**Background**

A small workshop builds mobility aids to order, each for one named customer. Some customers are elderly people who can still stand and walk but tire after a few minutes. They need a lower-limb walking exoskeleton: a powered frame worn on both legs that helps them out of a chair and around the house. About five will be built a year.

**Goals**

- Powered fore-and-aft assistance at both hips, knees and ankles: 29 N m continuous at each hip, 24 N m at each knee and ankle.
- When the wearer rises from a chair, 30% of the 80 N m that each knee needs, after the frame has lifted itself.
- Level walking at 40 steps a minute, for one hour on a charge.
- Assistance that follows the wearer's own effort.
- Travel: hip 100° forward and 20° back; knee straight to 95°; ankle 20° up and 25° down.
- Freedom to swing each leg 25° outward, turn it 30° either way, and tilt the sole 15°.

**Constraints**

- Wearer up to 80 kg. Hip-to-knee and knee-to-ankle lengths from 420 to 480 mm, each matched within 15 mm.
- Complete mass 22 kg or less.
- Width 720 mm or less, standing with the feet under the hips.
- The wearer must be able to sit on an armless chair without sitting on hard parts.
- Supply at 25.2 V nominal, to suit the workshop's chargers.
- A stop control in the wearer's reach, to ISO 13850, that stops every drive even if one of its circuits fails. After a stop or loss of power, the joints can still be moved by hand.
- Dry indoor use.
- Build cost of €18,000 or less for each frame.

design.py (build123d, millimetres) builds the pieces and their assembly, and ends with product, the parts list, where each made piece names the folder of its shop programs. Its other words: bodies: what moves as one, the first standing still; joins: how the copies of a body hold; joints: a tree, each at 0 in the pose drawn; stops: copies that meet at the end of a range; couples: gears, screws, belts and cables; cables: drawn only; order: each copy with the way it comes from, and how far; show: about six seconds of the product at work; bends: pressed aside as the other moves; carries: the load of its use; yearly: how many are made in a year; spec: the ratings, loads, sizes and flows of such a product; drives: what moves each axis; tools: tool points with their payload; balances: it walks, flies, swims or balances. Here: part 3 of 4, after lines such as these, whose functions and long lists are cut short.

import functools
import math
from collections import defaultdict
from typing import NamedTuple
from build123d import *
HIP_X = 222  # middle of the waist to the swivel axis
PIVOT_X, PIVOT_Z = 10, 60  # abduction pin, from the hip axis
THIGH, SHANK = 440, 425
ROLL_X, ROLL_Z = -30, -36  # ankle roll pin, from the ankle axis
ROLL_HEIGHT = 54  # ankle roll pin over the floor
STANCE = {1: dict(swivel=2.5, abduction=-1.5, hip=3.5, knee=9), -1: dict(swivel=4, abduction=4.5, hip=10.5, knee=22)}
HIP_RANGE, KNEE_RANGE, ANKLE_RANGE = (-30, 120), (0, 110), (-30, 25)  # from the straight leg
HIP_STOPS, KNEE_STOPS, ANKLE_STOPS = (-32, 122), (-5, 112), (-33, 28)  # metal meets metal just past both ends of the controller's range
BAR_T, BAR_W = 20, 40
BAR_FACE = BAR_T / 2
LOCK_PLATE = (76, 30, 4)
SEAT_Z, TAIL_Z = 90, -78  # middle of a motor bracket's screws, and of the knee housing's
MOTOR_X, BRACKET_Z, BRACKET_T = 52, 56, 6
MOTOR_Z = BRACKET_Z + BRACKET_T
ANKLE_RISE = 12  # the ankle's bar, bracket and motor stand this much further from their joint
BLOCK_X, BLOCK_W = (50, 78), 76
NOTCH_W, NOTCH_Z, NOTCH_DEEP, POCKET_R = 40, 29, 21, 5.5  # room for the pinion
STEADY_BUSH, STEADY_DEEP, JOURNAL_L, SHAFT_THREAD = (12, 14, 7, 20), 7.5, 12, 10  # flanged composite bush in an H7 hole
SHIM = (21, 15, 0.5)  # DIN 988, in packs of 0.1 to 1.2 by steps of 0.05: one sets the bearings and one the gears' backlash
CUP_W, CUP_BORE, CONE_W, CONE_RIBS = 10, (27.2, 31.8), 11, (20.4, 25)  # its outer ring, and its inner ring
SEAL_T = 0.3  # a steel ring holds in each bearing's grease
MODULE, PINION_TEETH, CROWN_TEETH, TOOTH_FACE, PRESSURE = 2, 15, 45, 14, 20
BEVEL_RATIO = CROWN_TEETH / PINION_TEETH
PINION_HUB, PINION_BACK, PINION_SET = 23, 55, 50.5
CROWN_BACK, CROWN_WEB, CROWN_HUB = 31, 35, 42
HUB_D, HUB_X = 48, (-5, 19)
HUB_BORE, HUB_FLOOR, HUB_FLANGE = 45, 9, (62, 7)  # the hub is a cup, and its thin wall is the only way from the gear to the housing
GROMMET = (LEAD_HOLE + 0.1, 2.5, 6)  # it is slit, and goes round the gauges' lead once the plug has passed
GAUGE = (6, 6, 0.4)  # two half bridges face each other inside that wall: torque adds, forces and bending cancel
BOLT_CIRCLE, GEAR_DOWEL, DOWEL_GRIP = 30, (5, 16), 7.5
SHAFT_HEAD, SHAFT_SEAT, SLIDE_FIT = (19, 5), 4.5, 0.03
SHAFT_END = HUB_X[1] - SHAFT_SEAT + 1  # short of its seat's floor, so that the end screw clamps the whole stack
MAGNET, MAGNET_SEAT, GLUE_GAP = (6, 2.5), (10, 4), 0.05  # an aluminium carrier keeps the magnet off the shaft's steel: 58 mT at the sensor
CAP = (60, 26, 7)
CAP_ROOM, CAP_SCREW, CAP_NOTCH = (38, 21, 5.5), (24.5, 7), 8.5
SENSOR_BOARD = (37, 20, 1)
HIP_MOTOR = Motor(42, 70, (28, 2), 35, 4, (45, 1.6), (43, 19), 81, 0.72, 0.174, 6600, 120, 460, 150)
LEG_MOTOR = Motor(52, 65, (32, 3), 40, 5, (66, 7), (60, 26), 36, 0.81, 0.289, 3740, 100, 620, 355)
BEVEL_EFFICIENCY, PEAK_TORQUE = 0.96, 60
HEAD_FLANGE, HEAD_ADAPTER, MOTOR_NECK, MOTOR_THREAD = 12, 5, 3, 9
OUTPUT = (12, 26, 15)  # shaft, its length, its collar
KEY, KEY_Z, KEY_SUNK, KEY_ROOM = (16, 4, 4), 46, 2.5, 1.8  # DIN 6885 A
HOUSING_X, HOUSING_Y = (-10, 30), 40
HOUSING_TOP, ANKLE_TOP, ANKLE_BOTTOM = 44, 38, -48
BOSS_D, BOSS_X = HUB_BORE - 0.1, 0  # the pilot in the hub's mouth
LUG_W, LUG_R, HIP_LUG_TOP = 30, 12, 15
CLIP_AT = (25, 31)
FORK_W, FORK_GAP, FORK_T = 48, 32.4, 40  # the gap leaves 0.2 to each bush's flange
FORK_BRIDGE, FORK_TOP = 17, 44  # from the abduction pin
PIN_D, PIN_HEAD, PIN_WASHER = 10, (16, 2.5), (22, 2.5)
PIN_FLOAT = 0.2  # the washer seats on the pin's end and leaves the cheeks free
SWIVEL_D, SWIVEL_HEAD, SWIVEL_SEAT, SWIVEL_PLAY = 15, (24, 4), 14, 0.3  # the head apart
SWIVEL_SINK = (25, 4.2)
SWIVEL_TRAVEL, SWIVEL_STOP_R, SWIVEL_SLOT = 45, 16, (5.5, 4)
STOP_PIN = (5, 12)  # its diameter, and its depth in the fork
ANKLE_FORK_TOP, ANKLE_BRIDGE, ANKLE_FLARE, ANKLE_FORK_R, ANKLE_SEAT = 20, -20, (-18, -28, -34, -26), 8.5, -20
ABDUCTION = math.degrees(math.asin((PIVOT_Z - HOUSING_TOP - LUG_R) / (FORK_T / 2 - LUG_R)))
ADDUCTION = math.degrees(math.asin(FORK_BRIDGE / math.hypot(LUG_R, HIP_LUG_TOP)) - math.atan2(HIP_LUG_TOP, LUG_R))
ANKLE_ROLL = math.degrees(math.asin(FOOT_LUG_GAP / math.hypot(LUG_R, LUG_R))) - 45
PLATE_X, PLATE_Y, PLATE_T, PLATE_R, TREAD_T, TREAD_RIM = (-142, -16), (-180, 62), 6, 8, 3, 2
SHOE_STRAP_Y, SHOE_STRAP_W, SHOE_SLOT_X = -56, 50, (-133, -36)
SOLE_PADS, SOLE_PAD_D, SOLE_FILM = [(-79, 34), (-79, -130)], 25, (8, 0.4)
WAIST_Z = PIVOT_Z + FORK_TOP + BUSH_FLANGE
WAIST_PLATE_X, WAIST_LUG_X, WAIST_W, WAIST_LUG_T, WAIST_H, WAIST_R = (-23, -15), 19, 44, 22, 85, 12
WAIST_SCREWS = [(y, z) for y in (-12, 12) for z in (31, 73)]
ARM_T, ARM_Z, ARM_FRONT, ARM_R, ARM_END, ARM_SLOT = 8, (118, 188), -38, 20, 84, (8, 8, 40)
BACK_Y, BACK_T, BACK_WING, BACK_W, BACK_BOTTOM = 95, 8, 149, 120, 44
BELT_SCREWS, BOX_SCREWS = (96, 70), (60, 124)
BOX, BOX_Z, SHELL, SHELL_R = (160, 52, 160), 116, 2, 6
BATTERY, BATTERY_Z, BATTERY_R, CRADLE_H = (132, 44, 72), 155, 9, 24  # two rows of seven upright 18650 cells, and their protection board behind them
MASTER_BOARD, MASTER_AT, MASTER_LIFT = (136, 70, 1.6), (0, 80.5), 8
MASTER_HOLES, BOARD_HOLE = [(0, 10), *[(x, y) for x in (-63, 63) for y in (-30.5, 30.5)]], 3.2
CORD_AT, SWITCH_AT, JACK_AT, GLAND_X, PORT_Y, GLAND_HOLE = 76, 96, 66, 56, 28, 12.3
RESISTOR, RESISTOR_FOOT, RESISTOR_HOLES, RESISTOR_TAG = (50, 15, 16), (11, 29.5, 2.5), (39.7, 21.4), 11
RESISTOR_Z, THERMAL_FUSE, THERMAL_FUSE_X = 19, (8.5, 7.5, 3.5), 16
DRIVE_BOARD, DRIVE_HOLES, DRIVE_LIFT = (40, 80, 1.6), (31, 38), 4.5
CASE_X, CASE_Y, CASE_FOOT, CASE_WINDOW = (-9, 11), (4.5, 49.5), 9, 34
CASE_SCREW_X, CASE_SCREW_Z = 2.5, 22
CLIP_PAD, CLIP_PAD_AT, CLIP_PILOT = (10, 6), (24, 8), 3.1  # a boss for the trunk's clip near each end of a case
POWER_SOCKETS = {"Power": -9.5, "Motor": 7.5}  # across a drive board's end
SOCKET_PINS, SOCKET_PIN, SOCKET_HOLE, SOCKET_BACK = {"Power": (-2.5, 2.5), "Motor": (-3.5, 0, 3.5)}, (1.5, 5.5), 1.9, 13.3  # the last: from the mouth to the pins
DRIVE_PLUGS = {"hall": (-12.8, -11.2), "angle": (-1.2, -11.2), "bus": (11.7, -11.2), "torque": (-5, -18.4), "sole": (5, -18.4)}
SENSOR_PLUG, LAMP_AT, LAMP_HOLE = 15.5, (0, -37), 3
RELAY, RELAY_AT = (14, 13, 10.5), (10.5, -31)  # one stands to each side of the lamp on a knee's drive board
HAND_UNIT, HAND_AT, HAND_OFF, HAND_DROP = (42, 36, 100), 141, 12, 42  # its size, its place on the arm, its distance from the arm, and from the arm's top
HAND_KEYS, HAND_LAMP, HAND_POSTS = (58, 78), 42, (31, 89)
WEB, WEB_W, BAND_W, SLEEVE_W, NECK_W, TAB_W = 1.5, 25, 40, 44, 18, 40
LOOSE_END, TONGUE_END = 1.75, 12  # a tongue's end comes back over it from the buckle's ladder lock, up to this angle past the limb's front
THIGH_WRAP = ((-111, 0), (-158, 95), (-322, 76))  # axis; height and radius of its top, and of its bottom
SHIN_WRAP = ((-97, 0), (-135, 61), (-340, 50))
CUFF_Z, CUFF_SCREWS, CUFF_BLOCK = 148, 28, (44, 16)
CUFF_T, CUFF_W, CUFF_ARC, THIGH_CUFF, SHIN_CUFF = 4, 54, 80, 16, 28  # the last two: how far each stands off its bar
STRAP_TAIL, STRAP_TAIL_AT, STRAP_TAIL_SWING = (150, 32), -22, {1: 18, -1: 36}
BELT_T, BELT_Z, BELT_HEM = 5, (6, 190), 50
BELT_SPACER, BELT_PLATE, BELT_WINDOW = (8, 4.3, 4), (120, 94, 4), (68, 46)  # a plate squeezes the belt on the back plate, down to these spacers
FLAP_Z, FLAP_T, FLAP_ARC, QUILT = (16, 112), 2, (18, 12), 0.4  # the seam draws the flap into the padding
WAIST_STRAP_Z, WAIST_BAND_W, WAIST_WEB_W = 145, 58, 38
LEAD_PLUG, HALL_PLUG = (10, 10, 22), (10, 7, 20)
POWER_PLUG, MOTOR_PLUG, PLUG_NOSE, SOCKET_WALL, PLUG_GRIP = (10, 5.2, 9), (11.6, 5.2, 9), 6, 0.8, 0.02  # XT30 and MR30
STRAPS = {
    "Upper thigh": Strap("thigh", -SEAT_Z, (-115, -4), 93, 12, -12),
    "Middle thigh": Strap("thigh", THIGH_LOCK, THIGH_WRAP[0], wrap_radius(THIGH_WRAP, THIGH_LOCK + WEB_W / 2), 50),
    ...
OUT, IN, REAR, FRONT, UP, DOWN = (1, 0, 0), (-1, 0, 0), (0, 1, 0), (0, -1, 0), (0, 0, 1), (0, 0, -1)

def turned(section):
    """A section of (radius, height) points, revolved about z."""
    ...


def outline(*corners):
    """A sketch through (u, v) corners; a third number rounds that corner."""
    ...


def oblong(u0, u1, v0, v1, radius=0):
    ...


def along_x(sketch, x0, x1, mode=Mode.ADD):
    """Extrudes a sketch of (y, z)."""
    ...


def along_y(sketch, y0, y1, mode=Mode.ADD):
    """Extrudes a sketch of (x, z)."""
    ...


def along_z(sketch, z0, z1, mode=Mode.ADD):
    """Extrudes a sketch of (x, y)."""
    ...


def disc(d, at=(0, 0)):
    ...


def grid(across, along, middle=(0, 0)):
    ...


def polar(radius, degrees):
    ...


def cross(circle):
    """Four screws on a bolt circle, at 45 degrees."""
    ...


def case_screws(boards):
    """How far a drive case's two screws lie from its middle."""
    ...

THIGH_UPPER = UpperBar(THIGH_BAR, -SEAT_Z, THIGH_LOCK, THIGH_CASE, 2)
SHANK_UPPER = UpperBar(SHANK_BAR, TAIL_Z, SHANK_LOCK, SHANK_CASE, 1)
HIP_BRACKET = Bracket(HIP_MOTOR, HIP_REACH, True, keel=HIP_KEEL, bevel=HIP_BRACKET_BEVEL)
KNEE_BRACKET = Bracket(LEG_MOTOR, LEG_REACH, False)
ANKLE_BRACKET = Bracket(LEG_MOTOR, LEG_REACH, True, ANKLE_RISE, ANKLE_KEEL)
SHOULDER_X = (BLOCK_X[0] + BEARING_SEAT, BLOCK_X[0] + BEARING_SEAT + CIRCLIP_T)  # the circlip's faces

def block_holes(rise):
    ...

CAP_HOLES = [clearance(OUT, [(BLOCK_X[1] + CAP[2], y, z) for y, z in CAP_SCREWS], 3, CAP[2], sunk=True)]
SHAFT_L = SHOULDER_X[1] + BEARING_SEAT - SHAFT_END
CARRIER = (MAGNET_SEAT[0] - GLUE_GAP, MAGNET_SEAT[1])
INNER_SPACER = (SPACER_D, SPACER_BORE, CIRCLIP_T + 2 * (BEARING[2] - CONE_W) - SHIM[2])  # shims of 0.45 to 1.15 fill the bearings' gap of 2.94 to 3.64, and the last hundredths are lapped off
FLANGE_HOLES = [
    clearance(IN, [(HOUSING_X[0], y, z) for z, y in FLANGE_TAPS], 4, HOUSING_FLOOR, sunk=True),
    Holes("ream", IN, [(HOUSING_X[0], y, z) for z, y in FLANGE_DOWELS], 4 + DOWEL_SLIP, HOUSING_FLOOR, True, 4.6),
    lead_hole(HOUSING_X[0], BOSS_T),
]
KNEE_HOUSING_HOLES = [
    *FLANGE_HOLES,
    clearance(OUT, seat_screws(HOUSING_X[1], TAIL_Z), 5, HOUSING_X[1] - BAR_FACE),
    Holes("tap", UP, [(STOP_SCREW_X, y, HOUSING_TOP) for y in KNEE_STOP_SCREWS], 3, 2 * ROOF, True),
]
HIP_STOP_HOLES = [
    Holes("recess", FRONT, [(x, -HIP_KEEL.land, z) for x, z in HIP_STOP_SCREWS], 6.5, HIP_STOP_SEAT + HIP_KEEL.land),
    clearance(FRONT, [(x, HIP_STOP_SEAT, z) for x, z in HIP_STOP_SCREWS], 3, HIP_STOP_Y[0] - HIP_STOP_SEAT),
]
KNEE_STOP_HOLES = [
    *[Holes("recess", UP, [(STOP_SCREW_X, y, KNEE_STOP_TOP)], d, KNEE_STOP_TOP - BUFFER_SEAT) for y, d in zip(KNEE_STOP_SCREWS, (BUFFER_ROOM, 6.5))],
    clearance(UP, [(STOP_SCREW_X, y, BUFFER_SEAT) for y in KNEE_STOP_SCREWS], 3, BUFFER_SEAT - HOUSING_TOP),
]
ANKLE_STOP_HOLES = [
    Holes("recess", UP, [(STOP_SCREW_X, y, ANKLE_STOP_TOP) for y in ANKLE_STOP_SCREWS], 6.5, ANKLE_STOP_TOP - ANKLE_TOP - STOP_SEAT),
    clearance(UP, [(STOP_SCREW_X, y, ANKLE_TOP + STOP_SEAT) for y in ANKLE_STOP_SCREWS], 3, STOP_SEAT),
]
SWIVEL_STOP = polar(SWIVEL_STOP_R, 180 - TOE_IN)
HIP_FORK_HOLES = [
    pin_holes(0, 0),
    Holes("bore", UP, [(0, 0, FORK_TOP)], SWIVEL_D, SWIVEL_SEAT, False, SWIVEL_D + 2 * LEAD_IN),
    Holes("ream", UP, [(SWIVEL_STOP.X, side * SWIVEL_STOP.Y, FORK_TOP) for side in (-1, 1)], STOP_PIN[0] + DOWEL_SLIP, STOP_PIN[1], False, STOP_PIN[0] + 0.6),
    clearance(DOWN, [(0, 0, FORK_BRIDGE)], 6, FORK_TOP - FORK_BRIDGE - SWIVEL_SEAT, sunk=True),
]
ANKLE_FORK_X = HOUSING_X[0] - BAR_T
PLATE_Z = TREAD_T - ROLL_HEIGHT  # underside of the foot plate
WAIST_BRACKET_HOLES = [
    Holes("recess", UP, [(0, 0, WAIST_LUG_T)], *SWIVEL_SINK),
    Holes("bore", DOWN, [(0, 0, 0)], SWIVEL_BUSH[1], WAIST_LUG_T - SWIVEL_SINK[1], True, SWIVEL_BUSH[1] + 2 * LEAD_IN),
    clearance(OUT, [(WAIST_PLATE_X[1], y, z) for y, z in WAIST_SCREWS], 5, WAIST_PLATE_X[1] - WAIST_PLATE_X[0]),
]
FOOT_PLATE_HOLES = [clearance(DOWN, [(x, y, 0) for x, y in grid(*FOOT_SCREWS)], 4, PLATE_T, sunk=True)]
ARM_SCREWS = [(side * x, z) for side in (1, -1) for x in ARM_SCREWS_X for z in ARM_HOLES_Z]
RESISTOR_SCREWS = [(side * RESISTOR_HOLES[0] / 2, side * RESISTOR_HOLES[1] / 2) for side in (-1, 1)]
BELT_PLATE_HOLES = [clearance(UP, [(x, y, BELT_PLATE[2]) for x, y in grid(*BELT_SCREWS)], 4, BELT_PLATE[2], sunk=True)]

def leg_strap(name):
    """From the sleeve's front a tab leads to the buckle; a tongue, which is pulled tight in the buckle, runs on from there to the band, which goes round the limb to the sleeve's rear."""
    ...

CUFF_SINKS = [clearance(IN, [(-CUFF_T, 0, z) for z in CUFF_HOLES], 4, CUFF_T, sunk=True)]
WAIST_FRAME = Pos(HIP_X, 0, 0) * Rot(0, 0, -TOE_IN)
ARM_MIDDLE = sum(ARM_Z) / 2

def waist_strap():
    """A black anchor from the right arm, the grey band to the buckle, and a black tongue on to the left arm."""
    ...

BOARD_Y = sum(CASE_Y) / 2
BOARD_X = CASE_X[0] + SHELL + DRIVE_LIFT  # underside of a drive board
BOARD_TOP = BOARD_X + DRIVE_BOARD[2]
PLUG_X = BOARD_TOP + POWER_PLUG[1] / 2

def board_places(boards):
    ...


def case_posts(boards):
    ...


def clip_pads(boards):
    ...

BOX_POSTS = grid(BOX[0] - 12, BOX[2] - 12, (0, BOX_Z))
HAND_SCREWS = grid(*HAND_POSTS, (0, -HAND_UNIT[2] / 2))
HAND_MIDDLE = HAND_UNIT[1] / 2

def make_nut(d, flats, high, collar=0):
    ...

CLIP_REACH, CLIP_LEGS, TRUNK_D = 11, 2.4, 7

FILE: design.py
def make_cable_clip():
    """The cable runs along y above the origin; the screw is at +x."""
    r = TRUNK_D / 2 + CLIP_LEGS / 2
    with BuildPart() as clip:
        along_y(disc(2 * r, (0, r)), -5, 5)
        along_z(outline((0, -5), (CLIP_REACH + 5, -5, 4), (CLIP_REACH + 5, 5, 4), (0, 5)), 0, CLIP_LEGS)
        along_y(disc(TRUNK_D, (0, r)), -5, 5, Mode.SUBTRACT)
        along_z(disc(4.4, (CLIP_REACH, 0)), 0, CLIP_LEGS, Mode.SUBTRACT)
    return clip.part


def make_lead_plug(size):
    wide, high, long = size
    with BuildPart() as plug:
        Box(wide, high, long)
        fillet(plug.edges().filter_by(Axis.Z), 1)
        with Locations((wide / 2, 0, 0)):
            Box(4, 4, long / 2)  # its latch
        Box(wide - 3, high - 3, long, mode=Mode.SUBTRACT)
    return plug.part


def plug_outline(size, inset=0):
    wide, high, _ = size
    return oblong(inset - high / 2, high / 2 - inset, inset - wide / 2, wide / 2 - inset, 1)


def make_board_plug(size, poles):
    """Its grip stands on the socket's mouth, at z = 0, and its nose grips in the socket, as its split pins do"""
    wide, _, long = size
    with BuildPart() as plug:
        along_z(plug_outline(size), 0, long)
        along_z(plug_outline(size, SOCKET_WALL - PLUG_GRIP), -PLUG_NOSE, 0)
        with GridLocations(0, wide / poles - 0.4, 1, poles):
            Cylinder(1.2, 2 * long, mode=Mode.SUBTRACT)
    return plug.part


def make_board_socket(size, pins):
    """It lies on the board, with its mouth at the board's end; its pins turn down through the board behind it."""
    d, long = SOCKET_PIN
    with BuildPart() as socket:
        along_z(plug_outline(size), -size[2], 0)
        along_z(plug_outline(size, SOCKET_WALL), -PLUG_NOSE, 0, Mode.SUBTRACT)
        for y in pins:
            along_z(oblong(-d / 2, d / 2, y - d / 2 - 0.1, y + d / 2 + 0.1), -SOCKET_BACK - d, -size[2])
            along_x(disc(d, (y, -SOCKET_BACK)), -long, 0)
    return socket.part


def make_gland():
    r = TRUNK_D / 2
    with BuildPart() as gland:
        add(turned(((r, -8), (6, -8), (6, 5.5), (8.4, 5.5), (8.4, 16), (7.9, 18), (6, 22), (r, 22))))
        add(make_nut(12, 15, 3.5))
    return gland.part


KEY_BARREL, KEY_HEAD, KEY_BUTTON, KEY_TRAVEL = (12, 12), (14, 1.5), (9, 2.5, 0.3), 1.5  # diameters and lengths; the button's depth in the head, and its rise
KEY_DEPTH, KEY_TABS, KEY_TAB, KEY_NUT = 18, (-2.5, 2.5), (0.5, 2.2, 5), (14, 3)
LAMP_BARREL, LAMP_HEAD, LAMP_LENS, LAMP_NUT = (8, 18), (10, 1.5), (5, 2, 1), (10, 2)


def make_key_body():
    with BuildPart() as body:
        along_z(disc(KEY_HEAD[0]), 0, KEY_HEAD[1])
        chamfer(body.edges().sort_by(Axis.Z)[-1], 0.8)
        along_z(disc(KEY_BARREL[0]), -KEY_BARREL[1], 0)
        along_z(disc(KEY_BARREL[0] - 2), -KEY_DEPTH, 0)
        with Locations(*[(x, 0, -KEY_DEPTH - KEY_TAB[2] / 2) for x in KEY_TABS]):
            Box(*KEY_TAB)
        along_x(disc(1.2, (0, 2 - KEY_DEPTH - KEY_TAB[2])), -KEY_BARREL[0], KEY_BARREL[0], Mode.SUBTRACT)
        along_z(disc(KEY_BUTTON[0] + 0.2), KEY_HEAD[1] - KEY_BUTTON[1] - KEY_TRAVEL - 0.1, KEY_HEAD[1], Mode.SUBTRACT)
    return body.part


def make_key_button():
    across, deep, rise = KEY_BUTTON
    with BuildPart() as button:
        along_z(disc(across), KEY_HEAD[1] - deep, KEY_HEAD[1] + rise)
        fillet(button.edges().sort_by(Axis.Z)[-1], 0.25)
    return button.part


def make_panel_nut(d, flats, high):
    """It lies behind a wall whose front is at z = 0."""
    with BuildPart() as nut:
        with BuildSketch(Plane.XY.offset(-SHELL)):
            RegularPolygon(flats / 2, 6, major_radius=False)
            Circle(d / 2 + 0.03, mode=Mode.SUBTRACT)
        extrude(amount=-high)
    return nut.part


def make_lamp_bezel():
    with BuildPart() as bezel:
        along_z(disc(LAMP_HEAD[0]), 0, LAMP_HEAD[1])
        chamfer(bezel.edges().group_by(Axis.Z)[-1], 0.5)
        along_z(disc(LAMP_BARREL[0]), -LAMP_BARREL[1], 0)
        chamfer(bezel.edges().group_by(Axis.Z)[0], 0.4)
        along_z(disc(LAMP_LENS[0]), -LAMP_LENS[1], LAMP_HEAD[1], Mode.SUBTRACT)
    return bezel.part


def make_lamp_lens():
    across, deep, dome = LAMP_LENS
    with BuildPart() as lens:
        along_z(disc(across - 0.06), -deep, LAMP_HEAD[1] + dome)
        fillet(lens.edges().group_by(Axis.Z)[-1], 0.95 * dome)
    return lens.part


def make_charging_socket():
    return turned(((0, -13), (3.25, -13), (3.25, -8), (4, -8), (4, 0), (5, 0), (5, 2), (2.8, 2), (2.8, -7), (1, -7), (1, 1), (0, 1)))


def make_main_switch():
    with BuildPart() as switch:
        along_z(oblong(-10.5, 10.5, -7.5, 7.5, 1), 0, 2)
        along_z(oblong(-9.5, 9.5, -6.35, 6.35), -11, 0)
        along_y(outline((-8.3, 2), (8.3, 2), (8.3, 5), (-8.3, 3)), -5, 5)
        for x in (-3.5, 3.5):
            along_z(oblong(x - 0.4, x + 0.4, -2.4, 2.4), -17, -11)
    return switch.part


def make_stop_button_body():
    return turned(((0, -9.5), (8, -9.5), (8, 0), (10, 0), (10, 4), (9, 5), (6.7, 5), (6.7, 0), (0, 0)))


def make_stop_button_head():
    with BuildPart() as head:
        along_z(disc(30), 13, 27)
        fillet(head.edges().group_by(Axis.Z)[-1], 7)
        along_z(disc(13.2), 4.2, 13)
    return head.part


def make_stop_button_nut():
    return turned(((8, -6), (10, -6), (10, -SHELL), (8, -SHELL)))


def make_stop_button_contacts():
    with BuildPart() as contacts:
        along_z(oblong(-10, 10, -10, 10, 2), -15.5, -9.5)
        for x in (-4.4, 4.4):
            along_z(oblong(x - 4.25, x + 4.25, -8.9, 8.9), -28, -15.5)
        for x, y in grid(8.8, 13.3):
            along_z(oblong(x - 1.4, x + 1.4, y - 0.25, y + 0.25), -34, -28)
    return contacts.part


# ---------------------------------------------------------------- pose

PLACES, BODIES = defaultdict(list), defaultdict(list, pelvis=[])
JOINS, JOINTS, STOPS, BENDS, COUPLES, DRIVES, CABLES = [], [], [], [], [], [], []
HERE = Location()


class Frame(NamedTuple):
    """A frame on one body. What is given for the left leg (side 1) is mirrored for the right (side -1)."""
    body: str
    place: Location
    side: int = 1

    def flip(self, v):
        x, y, z = Vector(v)
        return Vector(self.side * x, y, z)

    def point(self, at=(0, 0, 0)):
        return tuple((self.place * Pos(self.flip(at))).position)

    def way(self, v):
        return tuple((Vector(self.point(v)) - Vector(self.point())).normalized())

    def path(self, *moves):
        return [[c * travel for c in self.way(way)] for way, travel in moves]

    def then(self, at, body=None):
        plane = Plane(at)
        inner = Plane(self.flip(plane.origin), self.flip(plane.x_dir) * self.side, self.flip(plane.z_dir))
        return Frame(body or self.body, self.place * Location(inner), self.side)

    def hold(self, kind, at=HERE, flat=False):
        """Places a copy and gives its name. On the right it is turned about its z axis, or turned over if it is flat."""
        PLACES[kind].append(self.then(at).place * (HERE if self.side > 0 else Rot(0, 180, 0) if flat else Rot(0, 0, 180)))
        BODIES[self.body].append(f"{kind}-{len(PLACES[kind])}")
        return BODIES[self.body][-1]


class Leg(NamedTuple):
    hand: str
    pelvis: Frame
    fork: Frame
    hip: Frame
    thigh: Frame
    shank: Frame
    ankle: Frame
    foot: Frame
    angles: dict


def pose_leg(side, pelvis):
    """The ankle takes the angles at which the sole lies flat."""
    hand, angles = "left" if side > 0 else "right", dict(STANCE[side])
    pelvis = Frame("pelvis", pelvis, side)
    fork = pelvis.then(Pos(HIP_X, 0, PIVOT_Z) * Rot(0, 0, angles["swivel"]), f"{hand} hip fork")
    hip = fork.then(Rot(0, -angles["abduction"], 0) * Pos(-PIVOT_X, 0, -PIVOT_Z), f"{hand} hip")
    thigh = hip.then(Rot(-angles["hip"], 0, 0), f"{hand} thigh")
    shank = thigh.then(Pos(0, 0, -THIGH) * Rot(angles["knee"], 0, 0), f"{hand} shank")
    out, rear, up = (shank.way(v)[2] for v in (OUT, REAR, UP))
    angles.update(ankle=math.degrees(math.atan2(rear, up)), roll=math.degrees(math.asin(out)))
    ankle = shank.then(Pos(0, 0, -SHANK) * Rot(-angles["ankle"], 0, 0), f"{hand} ankle")
    foot = ankle.then(Pos(ROLL_X, 0, ROLL_Z) * Rot(0, angles["roll"], 0), f"{hand} foot")
    return Leg(hand, pelvis, fork, hip, thigh, shank, ankle, foot, angles)


def pelvis_place():
    """The pelvis dips toward the bent leg until both soles stand on the floor."""
    dip = 0
    for _ in range(8):
        left, right = (pose_leg(side, Rot(0, dip, 0)).foot.point() for side in (1, -1))
        dip += math.degrees((left[2] - right[2]) / (left[0] - right[0]))
    return Pos(0, 0, ROLL_HEIGHT - left[2]) * Rot(0, dip, 0)


PELVIS = Frame("pelvis", pelvis_place())
LEGS = [pose_leg(side, PELVIS.place) for side in (1, -1)]


# ---------------------------------------------------------------- assembly

def facing(at, way, x_dir=None):
    return Location(Plane(at, x_dir, way) if x_dir else Plane(at, z_dir=way))


def shifted(points, way, distance):
    return [Vector(at) + Vector(way) * distance for at in points]


def join(how, piece, *others):
    JOINS.extend([piece, other, how] for other in others)


class Bench(list):
    """The steps of one assembly."""

    def step(self, frame, names, way=None, travel=80, **how):
        self.append({"put": names, **({"from": frame.way(way), "travel": travel} if way else {}), **how})
        return names

    def put(self, frame, kind, at=HERE, way=None, travel=80, flat=False, **how):
        return self.step(frame, [frame.hold(kind, at, flat)], way, travel, **how)[0]

    def row(self, frame, kind, way, points, travel=60):
        """Screws, nuts or pins whose z axis points the way they come from."""
        return self.step(frame, [frame.hold(kind, facing(at, way)) for at in points], way, travel)

    def take(self, name, bench, frame, way, travel, **how):
        self.append({"group": name, "steps": bench})
        self.step(frame, [f"@{name}"], way, travel, **how)


def hinge(name, on, moves, axis, **more):
    JOINTS.append({"name": name, "type": "hinge", "on": on.body, "moves": moves.body, "at": more.pop("at", moves.point()), "axis": [moves.side * c for c in moves.way(axis)], **more})


def free_pivot(name, on, moves, axis, now, ends, stops, **more):
    """A pivot that the wearer's own limb moves, between two stops."""
    travel = [end - now for end in ends]
    hinge(name, on, moves, axis, range=travel, holds_by="load", **more)  # the load is that limb
    STOPS.extend({"joint": name, "at": at, "between": stops} for at in travel)


def raised(leg):
    """The foot is off the floor."""
    return {f"{leg.hand} hip": 30, f"{leg.hand} knee": 45}


def bearing_group(drive, housing, kind, rise):
    """The block with the pinion's bush, the joint shaft in its two bearings, and the angle sensor.
    The outer rings slide in from each side, and cure with the circlip held against its groove's inner flank, where the gears' thrust puts it."""
    bench, along = Bench(), lambda x: facing((x, 0, 0), OUT, UP)
    block = bench.put(drive, kind)
    join("glue", block, *bench.row(drive, "Dowel 4x12", UP, shifted(block_holes(rise)[-1].at, DOWN, 6.5)))
    join("press", block, *bench.row(drive, "Pinion bush", UP, [(MOTOR_X, 0, NOTCH_Z)]))
    join("snap", bench.put(drive, "Circlip", along(SHOULDER_X[0]), OUT), block)
    turning, between = drive._replace(body=housing.body), BLOCK_X[0] + SEAL_T + CONE_W
    for way, x in zip((IN, OUT), SHOULDER_X):
        seat = facing((x, 0, 0), way, UP)
        cup, _ = bench.step(drive, [drive.hold("Bearing outer ring", seat), turning.hold("Bearing inner ring", seat)], way)
        join("glue", block, cup)
        bench.put(turning, "Bearing seal", seat, way)
        if way == IN:
            bench.put(turning, "Inner spacer", along(between), OUT)
            bench.put(turning, "Shim ring", along(between + INNER_SPACER[2]), OUT)
    shaft, head = bench.put(turning, "Joint shaft", along(SHAFT_END), OUT, 100), SHAFT_END + SHAFT_L + SHAFT_HEAD[1]
    join("glue", bench.put(turning, "Magnet carrier", along(head - CARRIER[1]), OUT), shaft, bench.put(turning, "Magnet", along(head - MAGNET[1]), OUT))
    lid = Bench()
    cap = lid.put(drive, "Sensor cap")
    join("glue", cap, lid.put(drive, "Sensor board", facing((BLOCK_X[1] + CAP_ROOM[2], 0, 0), IN, (0, math.copysign(1, drive.way(REAR)[1]), 0)), IN))
    bench.take(f"{cap} with its board", lid, drive, OUT, 40)
    bench.row(drive, "Countersunk screw M3x12", OUT, CAP_HOLES[0].at)
    return bench


GAUGE_X = (HUB_X[0] + HUB_FLANGE[1] + HUB_X[1] - HUB_FLOOR) / 2  # the middle of the hub's thin wall

def hub_group(housing):
    """The hub with its dowels and its two gauges, which are wired and calibrated on the bench."""
    bench = Bench()
    hub = bench.put(housing, "Drive hub", facing((HUB_X[1], 0, 0), IN, UP))
    join("glue", hub, *bench.row(housing, "Dowel 4x12", IN, shifted(FLANGE_HOLES[1].at, OUT, 12.5), 20))
    for way, toward in ((REAR, FRONT), (FRONT, REAR)):
        join("glue", hub, bench.put(housing, "Torque gauge", facing((GAUGE_X, 0, 0), IN, way), path=housing.path((toward, 3), (IN, 30))))
    return bench


def fit_grommet(bench, frame, piece, face):
    join("press", piece, *bench.row(frame, "Lead grommet", IN, [(face + GROMMET[2], 0, 0)], 30))


def fit_drive(bench, leg, joint, bracket, drive, housing, parts, stops):
    """Builds one drive on its link bar, from the motor bracket to the housing that it turns.
    parts: the bench on which the housing was prepared. stops: each end's angle, and what the bracket meets there."""
    name, motor, rise = f"{leg.hand} {joint}", bracket.motor, bracket.rise
    sense, limits = {"hip": (1, HIP_RANGE), "knee": (1, KNEE_RANGE), "ankle": (-1, ANKLE_RANGE)}[joint]
    mount, size = drive.then(Pos(0, 0, rise)), "Hip" if motor is HIP_MOTOR else "Leg"
    shelf = bench.put(mount, f"{joint.capitalize()} bracket", way=OUT)
    bench.row(mount, "Countersunk screw M5x16", OUT, bracket.holes[-1].at)

    case = mount.then(Pos(MOTOR_X, 0, MOTOR_Z))
    phase = BEVEL_RATIO * sense * leg.angles[joint] + (180 / PINION_TEETH if joint == "hip" else 0)
    pinion = mount.then(Pos(MOTOR_X, 0, 0) * Rot(0, 0, phase), f"{name} pinion")
    rotor = case._replace(body=f"{name} rotor")
    unit = [case.hold(f"{size} {part}") for part in ("gearhead", "ring gear", "stator", *["motor socket"] * (joint == "hip"))]
    unit += [pinion.hold(f"{size} output shaft", Pos(0, 0, MOTOR_Z)), rotor.hold(f"{size} rotor")]
    bench.step(mount, unit, path=mount.path((UP, 32), (OUT, 100)))
    bench.row(mount, f"Countersunk screw M{motor.screw}x12", DOWN, bracket.holes[3].at)
    bench.put(pinion, "Parallel key", facing((OUTPUT[0] / 2 - KEY_SUNK, 0, KEY_Z), OUT, UP), OUT, 20)
    small = bench.put(pinion, "Long bevel pinion" if rise else "Bevel pinion", Pos(0, 0, -rise), DOWN)
    bench.row(pinion, "Set screw M4x4", OUT, [(OUTPUT[0] / 2 - KEY_SUNK + KEY[2] + 4, 0, PINION_SET)], 20)
    end = (0, 0, MOTOR_Z - OUTPUT[1] - JOURNAL_L - rise)
    bench.put(pinion, "Long pinion journal" if rise else "Pinion journal", Pos(*end), DOWN)
    bench.row(pinion, f"Button screw M4x{30 if rise else 20}", DOWN, [end])
    block = {"hip": "Hip block", "knee": "Bearing block", "ankle": "Ankle block"}[joint]
    bench.take(f"{name} bearings", bearing_group(drive, housing, block, rise), drive, DOWN, 100)
    bench.row(mount, "Countersunk screw M4x16", UP, bracket.holes[2].at, 30)

    along = lambda x: facing((x, 0, 0), OUT, UP)
    bench.put(housing, "Gear spacer", along(CROWN_WEB + SHIM[2]), IN)
    bench.put(housing, "Shim ring", along(CROWN_WEB), IN)
    crown = bench.put(housing, "Crown gear", facing((MOTOR_X, 0, 0), IN, UP), IN)
    join("glue", crown, *bench.row(housing, "Dowel 5x16", IN, [(HUB_X[1] + DOWEL_GRIP, 0, BOLT_CIRCLE / 2)]))
    bench.take(f"{name} hub", hub_group(housing), housing, IN, 60)
    bench.row(housing, "Cap screw M6x20", IN, [(HUB_X[1] - HUB_FLOOR, y, z) for y, z in (*cross(BOLT_CIRCLE), (0, 0))])
    bench.take(f"{name} housing", parts, housing, IN, 90)
    bench.row(housing, "Countersunk screw M4x12", IN, FLANGE_HOLES[0].at)
    fit_grommet(bench, housing, parts[0]["put"][0], HOUSING_X[0])

    on, moves = (housing, leg.thigh) if joint == "hip" else (drive, housing)
    hinge(name, on, moves, OUT if joint == "knee" else IN, range=[end - leg.angles[joint] for end in limits])
    hinge(pinion.body, drive, pinion, UP)
    hinge(rotor.body, drive, rotor, UP)
    COUPLES.append({"follows": pinion.body, "drive": name, "ratio": sense * BEVEL_RATIO, "between": [small, crown]})
    COUPLES.append({"follows": rotor.body, "drive": pinion.body, "ratio": motor.ratio, "between": [unit[-1], unit[-2]], "unit": True})
    ratio = motor.ratio * BEVEL_RATIO
    rated = math.floor(motor.torque * ratio * motor.efficiency * BEVEL_EFFICIENCY)
    DRIVES.append({"joint": name, "by": [unit[2], unit[-1]], "rated": rated, "peak": min(2 * rated, PEAK_TORQUE), "speed": math.floor(6 * motor.rpm / ratio), "brake": False})
    STOPS.extend({"joint": name, "at": end - leg.angles[joint], "between": [shelf, stop]} for end, stop in stops)


def fit_bushes(bench, frame, lug, middle):
    for way in (FRONT, REAR):
        join("press", lug, *bench.row(frame, "Pivot bush", way, shifted([middle], way, LUG_W / 2)))


def fit_pivot_pin(bench, frame):
    tip = (0, -FORK_W / 2 - PIN_FLOAT, 0)
    bench.put(frame, "Pivot pin", facing(tip, REAR), REAR)
    bench.row(frame, "Pivot washer", FRONT, [tip])
    bench.row(frame, "Button screw M6x12", FRONT, shifted([tip], FRONT, PIN_WASHER[1]))


def fit_sleeve(bench, link, z):
    return bench.put(link, "Strap sleeve", Pos(0, 0, z), OUT, flat=True)


def fit_lock(bench, link, bar):
    """Two screws draw the lower bar's tongue into the upper bar's channel."""
    sleeve = fit_sleeve(bench, link, bar.lock)
    bench.put(link, "Lock plate", facing((BAR_FACE, 0, bar.lock), OUT, UP), OUT)
    bench.row(link, "Button screw M6x20", OUT, shifted(bar.holes[1].at, OUT, LOCK_PLATE[2]))
    return sleeve


def fit_cuff(bench, lower, limb, reach, screw):
    """Two screws pass through cuff and block into the lower bar."""
    bench.put(lower, f"{limb} cuff block", facing((-BAR_FACE, 0, CUFF_Z), IN, UP), IN)
    seat = lower.then(Pos(-BAR_FACE - reach, 0, CUFF_Z))
    cuff = bench.put(seat, f"{limb} cuff", way=IN, travel=120)
    bench.row(seat, f"Countersunk screw M4x{screw}", IN, CUFF_SINKS[0].at)
    return cuff


def case_frame(link, bar):
    return link.then(Pos(0, BAR_W / 2, bar.case))


def board_ends(bar):
    """Each drive board's height in its case, and the end that its sockets face: the hip's up, the others down."""
    return [(z, 1 if z > 0 else -1) for z in board_places(bar.boards)]


def fit_case(bench, link, bar, kind):
    case, aside = case_frame(link, bar), Bench()
    aside.put(case, kind, flat=True)
    seats = [(CASE_X[0] - CLIP_PAD[1], *pad) for pad in clip_pads(bar.boards)]
    aside.step(case, [case.hold("Cable clip", facing(at, IN, FRONT) * Pos(-CLIP_REACH, 0, 0)) for at in seats], IN, 30)
    aside.row(case, "Clip screw", IN, shifted(seats, IN, CLIP_LEGS), 30)
    bench.take(f"{link.body} case", aside, case, REAR, 80)
    bench.row(case, "Button screw M4x12", REAR, [(CASE_SCREW_X, CASE_Y[0] - 0.5, z) for z in case_screws(bar.boards)], 80)
    plugs = []
    for z, end in board_ends(bar):
        aside = Bench()
        board = aside.put(case, "Drive board", facing((BOARD_X, BOARD_Y, z), OUT, (0, link.side * end, 0)))
        for rail, across in POWER_SOCKETS.items():
            mouth = facing((PLUG_X, BOARD_Y + link.side * end * across, z + end * DRIVE_BOARD[1] / 2), (0, 0, end), OUT)
            socket = aside.put(case, f"{rail} socket", mouth, OUT, 20)
            join("solder", board, socket)
            plugs.append((f"{rail} plug", mouth, end, socket))
        if z < 0:  # the knee's board
            relays = [case.hold("Knee relay", facing((BOARD_TOP, BOARD_Y + way * RELAY_AT[0], z + end * RELAY_AT[1]), OUT, REAR)) for way in (-1, 1)]
            join("solder", board, *aside.step(case, relays, OUT, 20))
        bench.take(f"{board} with its sockets", aside, case, None, 0, path=case.path((OUT, 18), (REAR, 90)))
    bench.step(case, [case.hold(f"{kind} lid", flat=True)], path=case.path((OUT, 16), (REAR, 90)))
    bench.row(case, "Tapping screw", OUT, [(BOARD_TOP + SHELL, *post) for post in case_posts(bar.boards)], 22)
    for plug, mouth, end, socket in sorted(plugs, key=lambda plug: plug[1].position.Y):  # the front ones first
        join("press", socket, bench.put(case, plug, mouth, path=case.path(((0, 0, end), 12), (REAR, 80))))


def fit_harness(bench, frame, harness, kinds, buckle):
    """The webbing's ends are led round the buckle's bars. The tongue slides in the plug's ladder lock, and is pulled tight by its loose end."""
    socket, _ = bench.step(frame, [frame.hold(f"{buckle} {part}", harness.buckle) for part in ("socket", "plug")], FRONT, 120)
    tab, band, tongue = (bench.put(frame, kind, flat=True, in_place="threaded") for kind in kinds)
    return tab, band, tongue, socket


def fit_straps(bench, leg, sleeves, cuffs):
    for link, kind, (axis, *_), cuff in zip((leg.thigh, leg.shank), ("Thigh wrap", "Shin wrap"), (THIGH_WRAP, SHIN_WRAP), cuffs):
        wrap = bench.put(link, kind, Pos(*axis) * Rot(0, 0, 180), in_place="wound")
        join("glue", wrap, cuff)
        join("sew", wrap, bench.put(link, f"{kind} flap", Pos(*axis), in_place="wound"))  # sewn to the rear edge; the front edge closes on its hook face
    for name, strap in STRAPS.items():
        level = getattr(leg, strap.link).then(Pos(0, 0, strap.z) * Rot(0, strap.slope, 0))
        tab, band, tongue, socket = fit_harness(bench, level, leg_strap(name), [f"{name} {part}" for part in ("tab", "band", "tongue")], "Leg buckle")
        join("sew", sleeves[name], tab, band)
        join("sew", band, tongue)
        join("sew", socket, tab)
    strap = STRAPS["Upper thigh"]
    level = leg.thigh.then(Pos(0, 0, strap.z) * Rot(0, strap.slope, 0))
    outward = polar(1, 270 - STRAP_TAIL_AT)
    at = facing(Vector(strap.centre) + outward * (strap.radius + 2 * WEB + LOOSE_END), outward, DOWN) * Rot(0, 0, -STRAP_TAIL_SWING[leg.thigh.side]) * Pos(-WEB_W / 3, 0, 0)
    join("sew", bench.put(level, "Strap tail", at, in_place="threaded"), f"Upper thigh tongue-{len(PLACES['Upper thigh tongue'])}")  # the rest of the tongue's loose end, which folds down here


def foot_group(leg):
    bench, foot, hand = Bench(), leg.foot, leg.hand
    lug = bench.put(foot, "Foot lug")
    fit_bushes(bench, foot, lug, (0, 0, 0))
    plate = bench.put(foot, f"Foot plate {hand}", Pos(0, 0, PLATE_Z), DOWN)
    bench.row(foot, "Countersunk screw M4x16", DOWN, shifted(FOOT_PLATE_HOLES[0].at, UP, PLATE_Z))
    join("glue", plate, bench.put(foot, "Tread", Pos(0, 0, PLATE_Z - TREAD_T / 2), DOWN, flat=True))
    join("glue", plate, bench.put(foot, "Sole sensor", Pos(0, 0, PLATE_Z + PLATE_T + SOLE_FILM[1] / 2), UP, flat=True))
    for half in ("Shoe strap", "Shoe strap flap"):  # hook tape and loop tape, which lap over the shoe
        join("glue", plate, bench.put(foot, half, facing((0, SHOE_STRAP_Y, 0), FRONT, OUT), flat=True, in_place="threaded"))
    return bench, lug


def leg_group(leg):
    """The three drives are built on their bars, the bars are joined, and foot, cuffs and cases follow."""
    hand, hip, thigh, shank, ankle = leg.hand, leg.hip, leg.thigh, leg.shank, leg.ankle
    above_knee, above_ankle = thigh.then(Pos(0, 0, -THIGH)), shank.then(Pos(0, 0, ANKLE_RISE - SHANK))
    bench, sleeves = Bench(), {}

    bench.put(thigh, "Thigh bar")
    sleeves["Upper thigh"] = fit_sleeve(bench, thigh, THIGH_UPPER.seat)
    parts = Bench()
    housing = parts.put(hip, f"Hip housing {hand}")
    fit_bushes(parts, hip, housing, (PIVOT_X, 0, PIVOT_Z))
    brass = parts.put(hip, f"Hip stop {hand}", way=FRONT)
    parts.row(hip, "Cap screw M3x12", FRONT, HIP_STOP_HOLES[1].at)
    parts.put(hip, "Cable clip", clip_place(), UP)
    parts.row(hip, "Button screw M4x8", UP, [(*CLIP_AT, HOUSING_TOP + CLIP_LEGS)])
    fit_drive(bench, leg, "hip", HIP_BRACKET, thigh.then(Rot(180, 0, 0)), hip, parts, zip(HIP_STOPS, (housing, brass)))

    middle, parts = Bench(), Bench()
    middle.put(above_knee, "Lower bar")
    sleeves["Lower thigh"] = fit_sleeve(middle, above_knee, SEAT_Z)
    heel = parts.put(shank, f"Knee housing {hand}")
    brass = parts.put(shank, f"Knee stop {hand}", way=UP)
    parts.row(shank, "Cap screw M3x12", UP, KNEE_STOP_HOLES[-1].at)
    buffer = parts.put(shank, "Knee buffer", Pos(*KNEE_STOP_HOLES[-1].at[0]), UP)
    join("glue", brass, buffer)
    fit_drive(middle, leg, "knee", KNEE_BRACKET, above_knee, shank, parts, zip(KNEE_STOPS, (brass, heel)))
    BENDS.append([buffer, f"Knee bracket-{len(PLACES['Knee bracket'])}"])
    bench.take(f"{hand} knee drive", middle, thigh, DOWN, 180)
    sleeves["Middle thigh"] = fit_lock(bench, thigh, THIGH_UPPER)

    upper = Bench()
    upper.put(shank, "Shank bar")
    sleeves["Upper shin"] = fit_sleeve(upper, shank, SHANK_UPPER.seat)
    bench.take(f"{hand} shank bar", upper, shank, IN, 80)
    bench.row(shank, "Cap screw M5x30", OUT, KNEE_HOUSING_HOLES[-2].at)

    lower, parts = Bench(), Bench()
    lower.put(above_ankle, "Lower bar")
    sleeves["Lower shin"] = fit_sleeve(lower, above_ankle, SEAT_Z)
    heel = parts.put(ankle, f"Ankle housing {hand}")
    brass = parts.put(ankle, f"Ankle stop {hand}", way=UP)
    parts.row(ankle, "Cap screw M3x12", UP, ANKLE_STOP_HOLES[1].at)
    fit_drive(lower, leg, "ankle", ANKLE_BRACKET, shank.then(Pos(0, 0, -SHANK)), ankle, parts, zip(ANKLE_STOPS, (heel, brass)))
    join("glue", heel, *lower.row(ankle, "Dowel 5x16", IN, [(HOUSING_X[0] + DOWEL_GRIP, 0, BOLT_CIRCLE / 2)]))
    fork = lower.put(ankle, "Ankle fork", way=IN)
    lower.row(ankle, "Cap screw M6x20", IN, [(ANKLE_SEAT, y, z) for y, z in cross(BOLT_CIRCLE)])
    fit_grommet(lower, ankle, fork, ANKLE_FORK_X)
    bench.take(f"{hand} ankle drive", lower, shank, DOWN, 200)
    sleeves["Middle shin"] = fit_lock(bench, shank, SHANK_UPPER)

    foot, lug = foot_group(leg)
    bench.take(f"{hand} foot", foot, ankle, DOWN, 150)
    fit_pivot_pin(bench, ankle.then(Pos(ROLL_X, 0, ROLL_Z)))
    free_pivot(f"{hand} ankle roll", ankle, leg.foot, REAR, leg.angles["roll"], (-ANKLE_ROLL, ANKLE_ROLL), [fork, lug], after=raised(leg))
    cuffs = fit_cuff(bench, above_knee, "Thigh", THIGH_CUFF, 30), fit_cuff(bench, above_ankle, "Shin", SHIN_CUFF, 40)
    fit_case(bench, thigh, THIGH_UPPER, "Thigh case")
    fit_case(bench, shank, SHANK_UPPER, "Shank case")
    fit_straps(bench, leg, sleeves, cuffs)
    return bench, housing


def clip_place():
    return Pos(*CLIP_AT, HOUSING_TOP) * Rot(0, 0, -90) * Pos(-CLIP_REACH, 0, 0)


def swivel_group(leg):
    """The waist bracket with the hip fork hanging in it."""
    bench, waist, fork = Bench(), leg.pelvis.then(WAIST_FRAME * Pos(0, 0, WAIST_Z)), leg.fork
    bracket = bench.put(waist, "Waist bracket")
    for way, z in ((UP, WAIST_LUG_T - SWIVEL_SINK[1]), (DOWN, 0)):
        join("press", bracket, *bench.row(waist, "Swivel bush", way, [(0, 0, z)], 90))
    aside = Bench()
    block = aside.put(fork, "Hip fork")
    dowel = aside.put(fork, "Dowel 5x16", Pos(SWIVEL_STOP.X, SWIVEL_STOP.Y, FORK_TOP - STOP_PIN[1]), UP)
    join("glue", block, dowel)
    bench.take(f"{leg.hand} hip fork", aside, fork, DOWN, 40)
    bench.put(fork, "Swivel pin", Pos(0, 0, FORK_TOP - SWIVEL_SEAT), UP, 110)
    bench.row(fork, "Countersunk screw M6x25", DOWN, HIP_FORK_HOLES[-1].at)
    free_pivot(f"{leg.hand} hip swivel", leg.pelvis, fork, UP, leg.angles["swivel"], (-SWIVEL_TRAVEL, SWIVEL_TRAVEL), [dowel, bracket], after=raised(leg))
    return bench, block


BOX_FRAME = PELVIS.then(Pos(0, BACK_Y + BACK_T, 0))
MASTER_FRAME = BOX_FRAME.then(facing((MASTER_AT[0], SHELL + MASTER_LIFT, MASTER_AT[1]), REAR, IN))
CORD_FRAME = BOX_FRAME.then(facing((BOX[0] / 2, PORT_Y, CORD_AT), OUT, UP))
HAND_FRAME = PELVIS.then(Pos(HAND_AT, BACK_Y + BACK_T + ARM_T + HAND_OFF, ARM_Z[1] - HAND_DROP))
STOP_FRAME = HAND_FRAME.then(Pos(0, HAND_MIDDLE, 0))
LAMP_FRAME, *KEY_FRAMES = (HAND_FRAME.then(facing((0, HAND_UNIT[1] + SHELL, -z), REAR, OUT)) for z in (HAND_LAMP, *HAND_KEYS))
SWITCH_FRAME = BOX_FRAME.then(facing((-BOX[0] / 2, PORT_Y, SWITCH_AT), IN, UP))
JACK_FRAME = BOX_FRAME.then(facing((-BOX[0] / 2, PORT_Y, JACK_AT), IN, UP))
RESISTOR_FRAME = BOX_FRAME.then(facing((0, 0, RESISTOR_Z), REAR, OUT))
GLANDS = [(x, PORT_Y, BOX_Z - BOX[2] / 2) for x in (GLAND_X, 0, -GLAND_X)]


def fit_gland(bench, frame):
    bench.put(frame, "Cable gland", way=UP, travel=40)
    bench.row(frame, "Gland nut", DOWN, [(0, 0, -SHELL)], 12)


def fit_hand_unit(bench, plate):
    """The stop button, a key to choose standing up, sitting down or walking, a key to start and end it, and a lamp that warns of a low battery."""
    aside, cover = Bench(), Bench()
    case = aside.put(HAND_FRAME, "Hand case")
    fit_gland(aside, HAND_FRAME.then(facing((0, HAND_MIDDLE, -HAND_UNIT[2]), DOWN, OUT)))
    aside.step(STOP_FRAME, [STOP_FRAME.hold(f"Stop button {part}") for part in ("body", "head")], UP)
    aside.put(STOP_FRAME, "Stop button nut", way=DOWN, travel=20)
    aside.put(STOP_FRAME, "Stop button contacts", way=DOWN, travel=20)
    cover.put(HAND_FRAME, "Hand case lid")
    join("glue", *cover.step(LAMP_FRAME, [LAMP_FRAME.hold(f"Lamp {part}") for part in ("bezel", "lens")], UP, 40))  # it comes sealed
    cover.put(LAMP_FRAME, "Lamp nut", way=DOWN, travel=30)
    for name, key in zip(("mode key", "start key"), KEY_FRAMES):
        cover.step(key, [key.hold("Key body"), key._replace(body=name).hold("Key button")], UP, 40)
        cover.put(key, "Key nut", way=DOWN, travel=30)
        JOINTS.append({"name": name, "type": "slide", "on": key.body, "moves": name, "at": key.point((0, 0, KEY_HEAD[1])), "axis": key.way(DOWN), "range": [0, KEY_TRAVEL]})
    aside.take("hand case lid", cover, HAND_FRAME, REAR, 40)
    aside.row(HAND_FRAME, "Tapping screw", REAR, [(x, HAND_UNIT[1] + SHELL, z) for x, z in HAND_SCREWS])
    bench.take("hand unit", aside, HAND_FRAME, UP, 180)
    join("snap", case, plate)


def fit_brake_resistor(bench):
    """It lies outside the battery's box, on heat-sink paste; heat-conducting glue holds its fuse."""
    resistor = bench.put(RESISTOR_FRAME, "Brake resistor", way=UP)
    bench.row(RESISTOR_FRAME, "Cap screw M3x8", UP, [(x, y, RESISTOR_FOOT[2]) for x, y in RESISTOR_SCREWS])
    join("glue", resistor, bench.put(RESISTOR_FRAME, "Thermal fuse", Pos(THERMAL_FUSE_X, 0, RESISTOR[2]), UP))


def fit_controller(bench):
    box, aside = BOX_FRAME, Bench()
    shell = aside.put(box, "Controller box")
    for port in (CORD_FRAME, *[box.then(facing(at, DOWN, OUT)) for at in GLANDS]):
        fit_gland(aside, port)
    bench.take("controller box", aside, box, REAR, 80)
    bench.row(box, "Button screw M4x8", REAR, [(x, SHELL, z) for x, z in grid(*BOX_SCREWS, (0, BOX_Z))])
    bench.put(MASTER_FRAME, "Master board", way=UP)
    bench.row(MASTER_FRAME, "Tapping screw", UP, [(x, y, MASTER_BOARD[2]) for x, y in MASTER_HOLES])
    join("snap", shell, bench.put(SWITCH_FRAME, "Main switch", way=UP))
    bench.put(JACK_FRAME, "Charging socket", way=UP)
    bench.row(JACK_FRAME, "Socket nut", DOWN, [(0, 0, -SHELL)], 16)
    bench.put(box, "Battery", way=REAR)
    cover = Bench()
    lid = cover.put(box, "Controller lid")
    join("glue", lid, cover.put(box, "Battery pad", facing((0, BOX[1], BATTERY_Z), FRONT, OUT), FRONT))
    bench.take("controller lid", cover, box, REAR, 30)
    bench.row(box, "Tapping screw", REAR, [(x, BOX[1] + SHELL, z) for x, z in BOX_POSTS])


def fit_belt(bench):
    belt = bench.put(PELVIS, "Waist belt", Pos(0, 0, sum(BELT_Z) / 2), in_place="wound")
    bench.row(PELVIS, "Belt spacer", FRONT, [(x, BACK_Y, z) for x, z in grid(*BELT_SCREWS, (0, BOX_Z))])
    inside = PELVIS.then(facing((0, BACK_Y - BELT_SPACER[2], BOX_Z), FRONT, OUT))
    plate = bench.put(inside, "Belt plate", way=UP, travel=40)
    bench.row(inside, "Countersunk screw M4x16", UP, BELT_PLATE_HOLES[0].at)
    join("glue", plate, bench.put(inside, "Lumbar pad", Pos(0, 0, BELT_PLATE[2]), UP, 40))
    join("sew", belt, bench.put(PELVIS, "Belt flap", Pos(0, 0, sum(FLAP_Z) / 2), in_place="wound"))  # sewn at one end; the other closes the belt on hook-and-loop tape
    anchor, band, _, socket = fit_harness(bench, PELVIS.then(Pos(0, 0, WAIST_STRAP_Z)), waist_strap(), ["Waist anchor", "Waist band", "Waist tongue"], "Waist buckle")
    join("sew", band, anchor)
    join("sew", band, socket)


def whole_order():
    bench, forks = Bench(), []
    plate = bench.put(PELVIS, "Back plate", facing((0, BACK_Y + BACK_T, 0), FRONT, OUT))
    for leg in LEGS:
        pelvis, waist = leg.pelvis, leg.pelvis.then(WAIST_FRAME * Pos(0, 0, WAIST_Z))
        bench.put(pelvis, f"Waist arm {leg.hand}", Pos(0, 0, ARM_MIDDLE), UP, 90)
        screws = [(x, BACK_Y, z) for x, z in ARM_SCREWS if x > 0]
        bench.row(pelvis, "Button screw M5x25", FRONT, screws, 40)
        bench.row(pelvis, "Lock nut M5", REAR, shifted(screws, REAR, BACK_T + ARM_T))
        swivel, fork = swivel_group(leg)
        bench.take(f"{leg.hand} swivel", swivel, waist, OUT, 80)
        bench.row(waist, "Button screw M5x25", IN, [(WAIST_PLATE_X[0] - ARM_T, y, z) for y, z in WAIST_SCREWS], 40)
        bench.row(waist, "Lock nut M5", OUT, WAIST_BRACKET_HOLES[-1].at)
        forks.append(fork)
    fit_brake_resistor(bench)
    fit_controller(bench)
    for leg, other, fork in zip(LEGS, LEGS[::-1], forks):
        group, housing = leg_group(leg)
        bench.take(f"{leg.hand} leg", group, leg.hip, DOWN, 120)
        fit_pivot_pin(bench, leg.fork)
        clear = {**raised(leg), f"{other.hand} hip abduction": ABDUCTION / 2}
        free_pivot(f"{leg.hand} hip abduction", leg.fork, leg.hip, FRONT, leg.angles["abduction"], (-ADDUCTION, ABDUCTION), [fork, housing], at=leg.fork.point(), after=clear)
    fit_belt(bench)
    fit_hand_unit(bench, plate)
    return bench


ORDER = whole_order()


def copies(kind, piece):
    return [place * piece for place in PLACES[kind]]


# ---------------------------------------------------------------- cables
# Rails: the 7S2P pack gives 25.2 V (21 empty, 29.4 full), 40 A steady and 70 A for five seconds, to the master board over two XT60 plugs.
#   Motor rails, 25.2 V, one for each leg: 17 A with all three drives at their rated load and 34 A at peak, through a 30 A blade fuse, a 30 A relay,
#   an XT60 plug and cores of 2.5 mm2. A resistor charges each rail before its relay closes. Braking current returns to the pack by a diode across
#   each relay.
#   Brake circuit, 14 A at most: from both motor rails, behind their fuses and relays, by a diode each, a slow 4 A fuse, an XT30 plug and a 76 C thermal fuse
#   to a 2.2 ohm 50 W resistor on the back plate. A chopper switches it on above 30.5 V. If that sticks, the 4 A fuse blows within seconds; the stop button and the main switch also cut it.
#   Logic rail, 25.2 V, 1 A: through a 2 A fuse of its own and the main switch; it stays on at a stop and when a leg's fuse blows. Each board makes its 3.3 V from it.
#   Gate rail, 25.2 V, 0.4 A: each drive board makes 12 V from it, for its gates and Hall sensors, and at the knee for its relays.
# Stop button: one contact feeds the relays' coils, the other the gate rail, so either stops all drives; the master board reads both, and both motor rails.
# Without the gate rail a second transistor switches the resistor on, with no help from controller or pack: the motors brake into it through their bridges' diodes.
# Two relays on each knee's drive board join its motor's three phases when their coils are off. The coils take the gates' 12 V, and hold until the gate drivers
# have cut out at 8 V, so that a live bridge isn't shorted. The board also switches its bridge and then the coils off when its motor rail is dead.
# The hand unit's cord also carries its two keys and its lamp.
# Trunk (motor rail, return, logic rail, gate rail, CAN pair): from the master board past the hip, knee and ankle boards. Between the clips of each case
# it is spliced to an XT30 plug and a bus plug for each board; a bridge in the ankle's bus plug switches in the bus's end resistor.
# Each drive board has a three-phase bridge (6 A steady, 12 A for five seconds) with two-way current sensing in two phases, on an MR30 plug
# of 15 A and cores of 1 mm2; and inputs for its motor's Hall sensors, its angle sensor and its torque gauges. The ankle board also reads the sole sensor.
# No two sockets of a drive board take the same plug.
# The charging socket goes to the pack's protection board by way of the master board. There are no holding brakes and no fans.
# The leads are cut for the longest setting of the bars, and their surplus is tied behind them; only the length in use is drawn

WIRE_D, FINE_D, LEAD_D, HIP_LEAD_D, CORD_D, HANGER_D = 1.6, 1, 2.4, 4, 5, 5
MOTOR_WIRES = {"red": (1.2, 1.2, 1.2), "black": (-1.2, -1.2, 1.2), "white": (1.2, -1.2, -1.2)}
HALL_WIRES = {"#b8542a": (0.7, 0.7, 0.7), "#6b4630": (-0.7, -0.7, 0.7), "#c9c9c4": (0.7, -0.7, -0.7)}  # three of five cores
BUS_CORES = ("orange", "yellow", "blue", "green")  # logic rail, gate rail and CAN pair
LANE_X, GAP_X = CASE_X[1] - 2.5, -BAR_FACE - 4.5  # the way over the plugs under the lid, and the way between bar and wrap
TRUNK_X, TRUNK_Y = CASE_X[0] - CLIP_PAD[1] - (TRUNK_D + CLIP_LEGS) / 2, BAR_W / 2 + CLIP_PAD_AT[0] + CLIP_REACH
KNEE_LOOP = {1: (-6, 142, 22 - THIGH), -1: (-6, 158, 36 - THIGH)}  # 300 of trunk lie between the clips, which are 265 apart at the knee's stop
# The loose loop of each motor's phase leads, then of its Hall leads: a point before the plug, the plug's place and way, and the points after it.
KNEE_LEAD = {1: ((2, -42, -208), (34, -48, -260), (0.6, -0.1, -0.8), (48, -54, -290)), -1: ((-52, -86, -196), (-64, -94, -244), (0, 0, -1), (-24, -72, -288))}
ANKLE_LEAD = {1: ((-14, -42, -150), (-26, -56, -166), (-0.4, -0.4, -0.8), (-46, -70, -220), (-16, -62, -252)), -1: ((-82, -72, -128), (-44, -70, -194), (0.7, 0, -0.7), (-4, -58, -256))}
KNEE_HALL = {1: ((-2, -34, -244), (-14, -48, -256), (-0.8, -0.6, 0), (-38, -64, -266), (2, -52, -290)), -1: ((-24, -44, -246), (-24, -46, -276), (0, 0, -1), (0, -44, -306))}
ANKLE_HALL = {1: ((-24, -36, -228), (0, -34, -244), (0.9, -0.1, -0.4), (26, -44, -264)), -1: ((-90, -82, -136), (-70, -80, -222), (0.7, 0, -0.7), (-2, -66, -262))}


def cable(d, colour, *runs, shift=(0, 0, 0)):
    """runs: a frame and the points in it. A point is (x, y, z), or (x, y, z, way) where the way is set."""
    spots = [(frame, Vector(frame.point(Vector(point[:3]) + Vector(shift))), point[3:]) for frame, *points in runs for point in points]
    through = []
    for k, (frame, at, way) in enumerate(spots):
        before, after = spots[max(k - 1, 0)][1], spots[min(k + 1, len(spots) - 1)][1]
        free = sum(((b - a).normalized() for a, b in ((before, at), (at, after)) if a != b), Vector()).normalized()
        through.append([frame.body, tuple(at), frame.way(way[0]) if way else tuple(free)])
    CABLES.append({"d": d, "finish": f"{colour} rubber", "through": through})


def back(points):
    """The same way, run from its other end."""
    return [(*point[:3], *[-Vector(way) for way in point[3:]]) for point in points[::-1]]


class Port(NamedTuple):
    """The end of a drive case at which one board's plugs and leads leave it. z: the board's middle; end: 1 at the top; turn: 1 if the board's x runs backward."""
    z: float
    end: int
    turn: int

    def at(self, x, u, v, *way):
        return x, BAR_W / 2 + BOARD_Y + self.turn * u, self.z + self.end * v, *way

    def past(self, x, y, beyond, *way):
        """A point so far beyond the board's end."""
        return x, y, self.z + self.end * (DRIVE_BOARD[1] / 2 + beyond), *way

    @property
    def out(self):
        return Vector(0, 0, self.end)

    def plug(self, kind, across=0):
        """From inside a plug to behind it."""
        return [self.at(PLUG_X, POWER_SOCKETS[kind] + across, DRIVE_BOARD[1] / 2 + v, self.out) for v in (2, POWER_PLUG[2] + 2)]

    def lead(self, socket):
        """From a sensor's socket, under the lid and out of the window."""
        u, v = DRIVE_PLUGS[socket]
        return [self.at(BOARD_TOP + 2, u, v, OUT), *[self.at(LANE_X, 0.7 * u, along, self.out) for along in (v + 14, DRIVE_BOARD[1] / 2 + 8)]]


def out_of_cap(z):
    x = BLOCK_X[1] + (CAP_ROOM[2] - SENSOR_BOARD[2]) / 2
    return (x, SENSOR_PLUG + 3, z, REAR), (x, CAP[0] / 2 + 4, z, REAR)


def wire_board(link, port, axis, housing, face=HOUSING_X[0]):
    """A drive board's branches from the trunk, and the leads of its joint's two sensors. axis: the joint's height; face: where the torque lead leaves the housing."""
    branches = [("red", port.plug("Power", -2.3)), ("black", port.plug("Power", 2.3)), ("blue", port.lead("bus"))]
    for k, (colour, end) in enumerate(branches):
        x, y = CASE_X[0] - 8 - k * (LEAD_D + 0.2), TRUNK_Y + 9
        cable(LEAD_D, colour, (link, *end, port.past(x, y, 12 + 2 * k, -port.out), port.past(x, y, -10, -port.out), port.past(TRUNK_X, TRUNK_Y + 2, -34, -port.out)))
    cable(LEAD_D, "black", (link, *out_of_cap(axis), (66, 58, axis - port.end * 40), *back(port.lead("angle"))))
    splice = HOUSING_X[0] + GROMMET[2]
    for side in (-1, 1):  # each gauge's three wires, as one
        cable(FINE_D, "red", (housing, (GAUGE_X, side * (HUB_BORE / 2 - GAUGE[2]), 0, (0, -side, 0)), (BOSS_X + 2, side * 7, 0, (0, -side, 0)), (splice, side * FINE_D / 2, 0, IN)))
    loop = (face - 12, 14, axis - port.end * 4, (-0.3, 2, -port.end)), (face / 2 - 13, 42, axis - port.end * 50)  # it hangs free from the axis, and only twists as the joint turns
    cable(LEAD_D, "black", (housing, (splice, 0, 0, IN), (face + 1, 0, 0, IN)), (link, *loop, *back(port.lead("torque"))))

def motor_leads(bench, link, port, length, under, phases, hall):
    """Phase and Hall leads turn round the case's end, pass between bar and wrap at the heights `under`, and reach the stator over a white plug each, in front."""
    ring = MOTOR_Z + LEG_MOTOR.long + MOTOR_NECK + LEG_MOTOR.ring[1] / 2 - length
    sets = ("Lead plug", WIRE_D, MOTOR_WIRES, port.plug("Motor"), phases, 245), ("Hall plug", FINE_D, HALL_WIRES, port.lead("hall"), hall, 225)
    for k, (kind, d, wires, start, (before, at, way, *after), angle) in enumerate(sets):
        at, way, outward, reach = Vector(at), Vector(way).normalized(), polar(1, angle), LEAD_PLUG[2] / 2 + 3
        bench.put(link, kind, facing(at, way), in_place="threaded")  # both halves as one, crimped on the leads
        stator = Vector(MOTOR_X, 0, ring) + outward * (LEG_MOTOR.ring[0] / 2)
        rear = *start, port.past(-6, 32, 44 - 4 * k), port.past(GAP_X, 19 - 5 * k, 30 - 4 * k), (GAP_X, 19 - 5 * k, under[k] - 14, UP), (GAP_X, -BAR_W / 2 - 6, under[k], FRONT)
        for colour, shift in wires.items():
            cable(d, colour, (link, *rear, before, (*(at - way * reach), way), (*at, way)), shift=shift)
            cable(d, colour, (link, (*at, way), (*(at + way * reach), way), *after, (*stator, -outward)), shift=shift)


def through_clips(bar):
    return [(TRUNK_X, TRUNK_Y, bar.case + z + along, DOWN) for _, z in clip_pads(bar.boards) for along in (8, -8)]
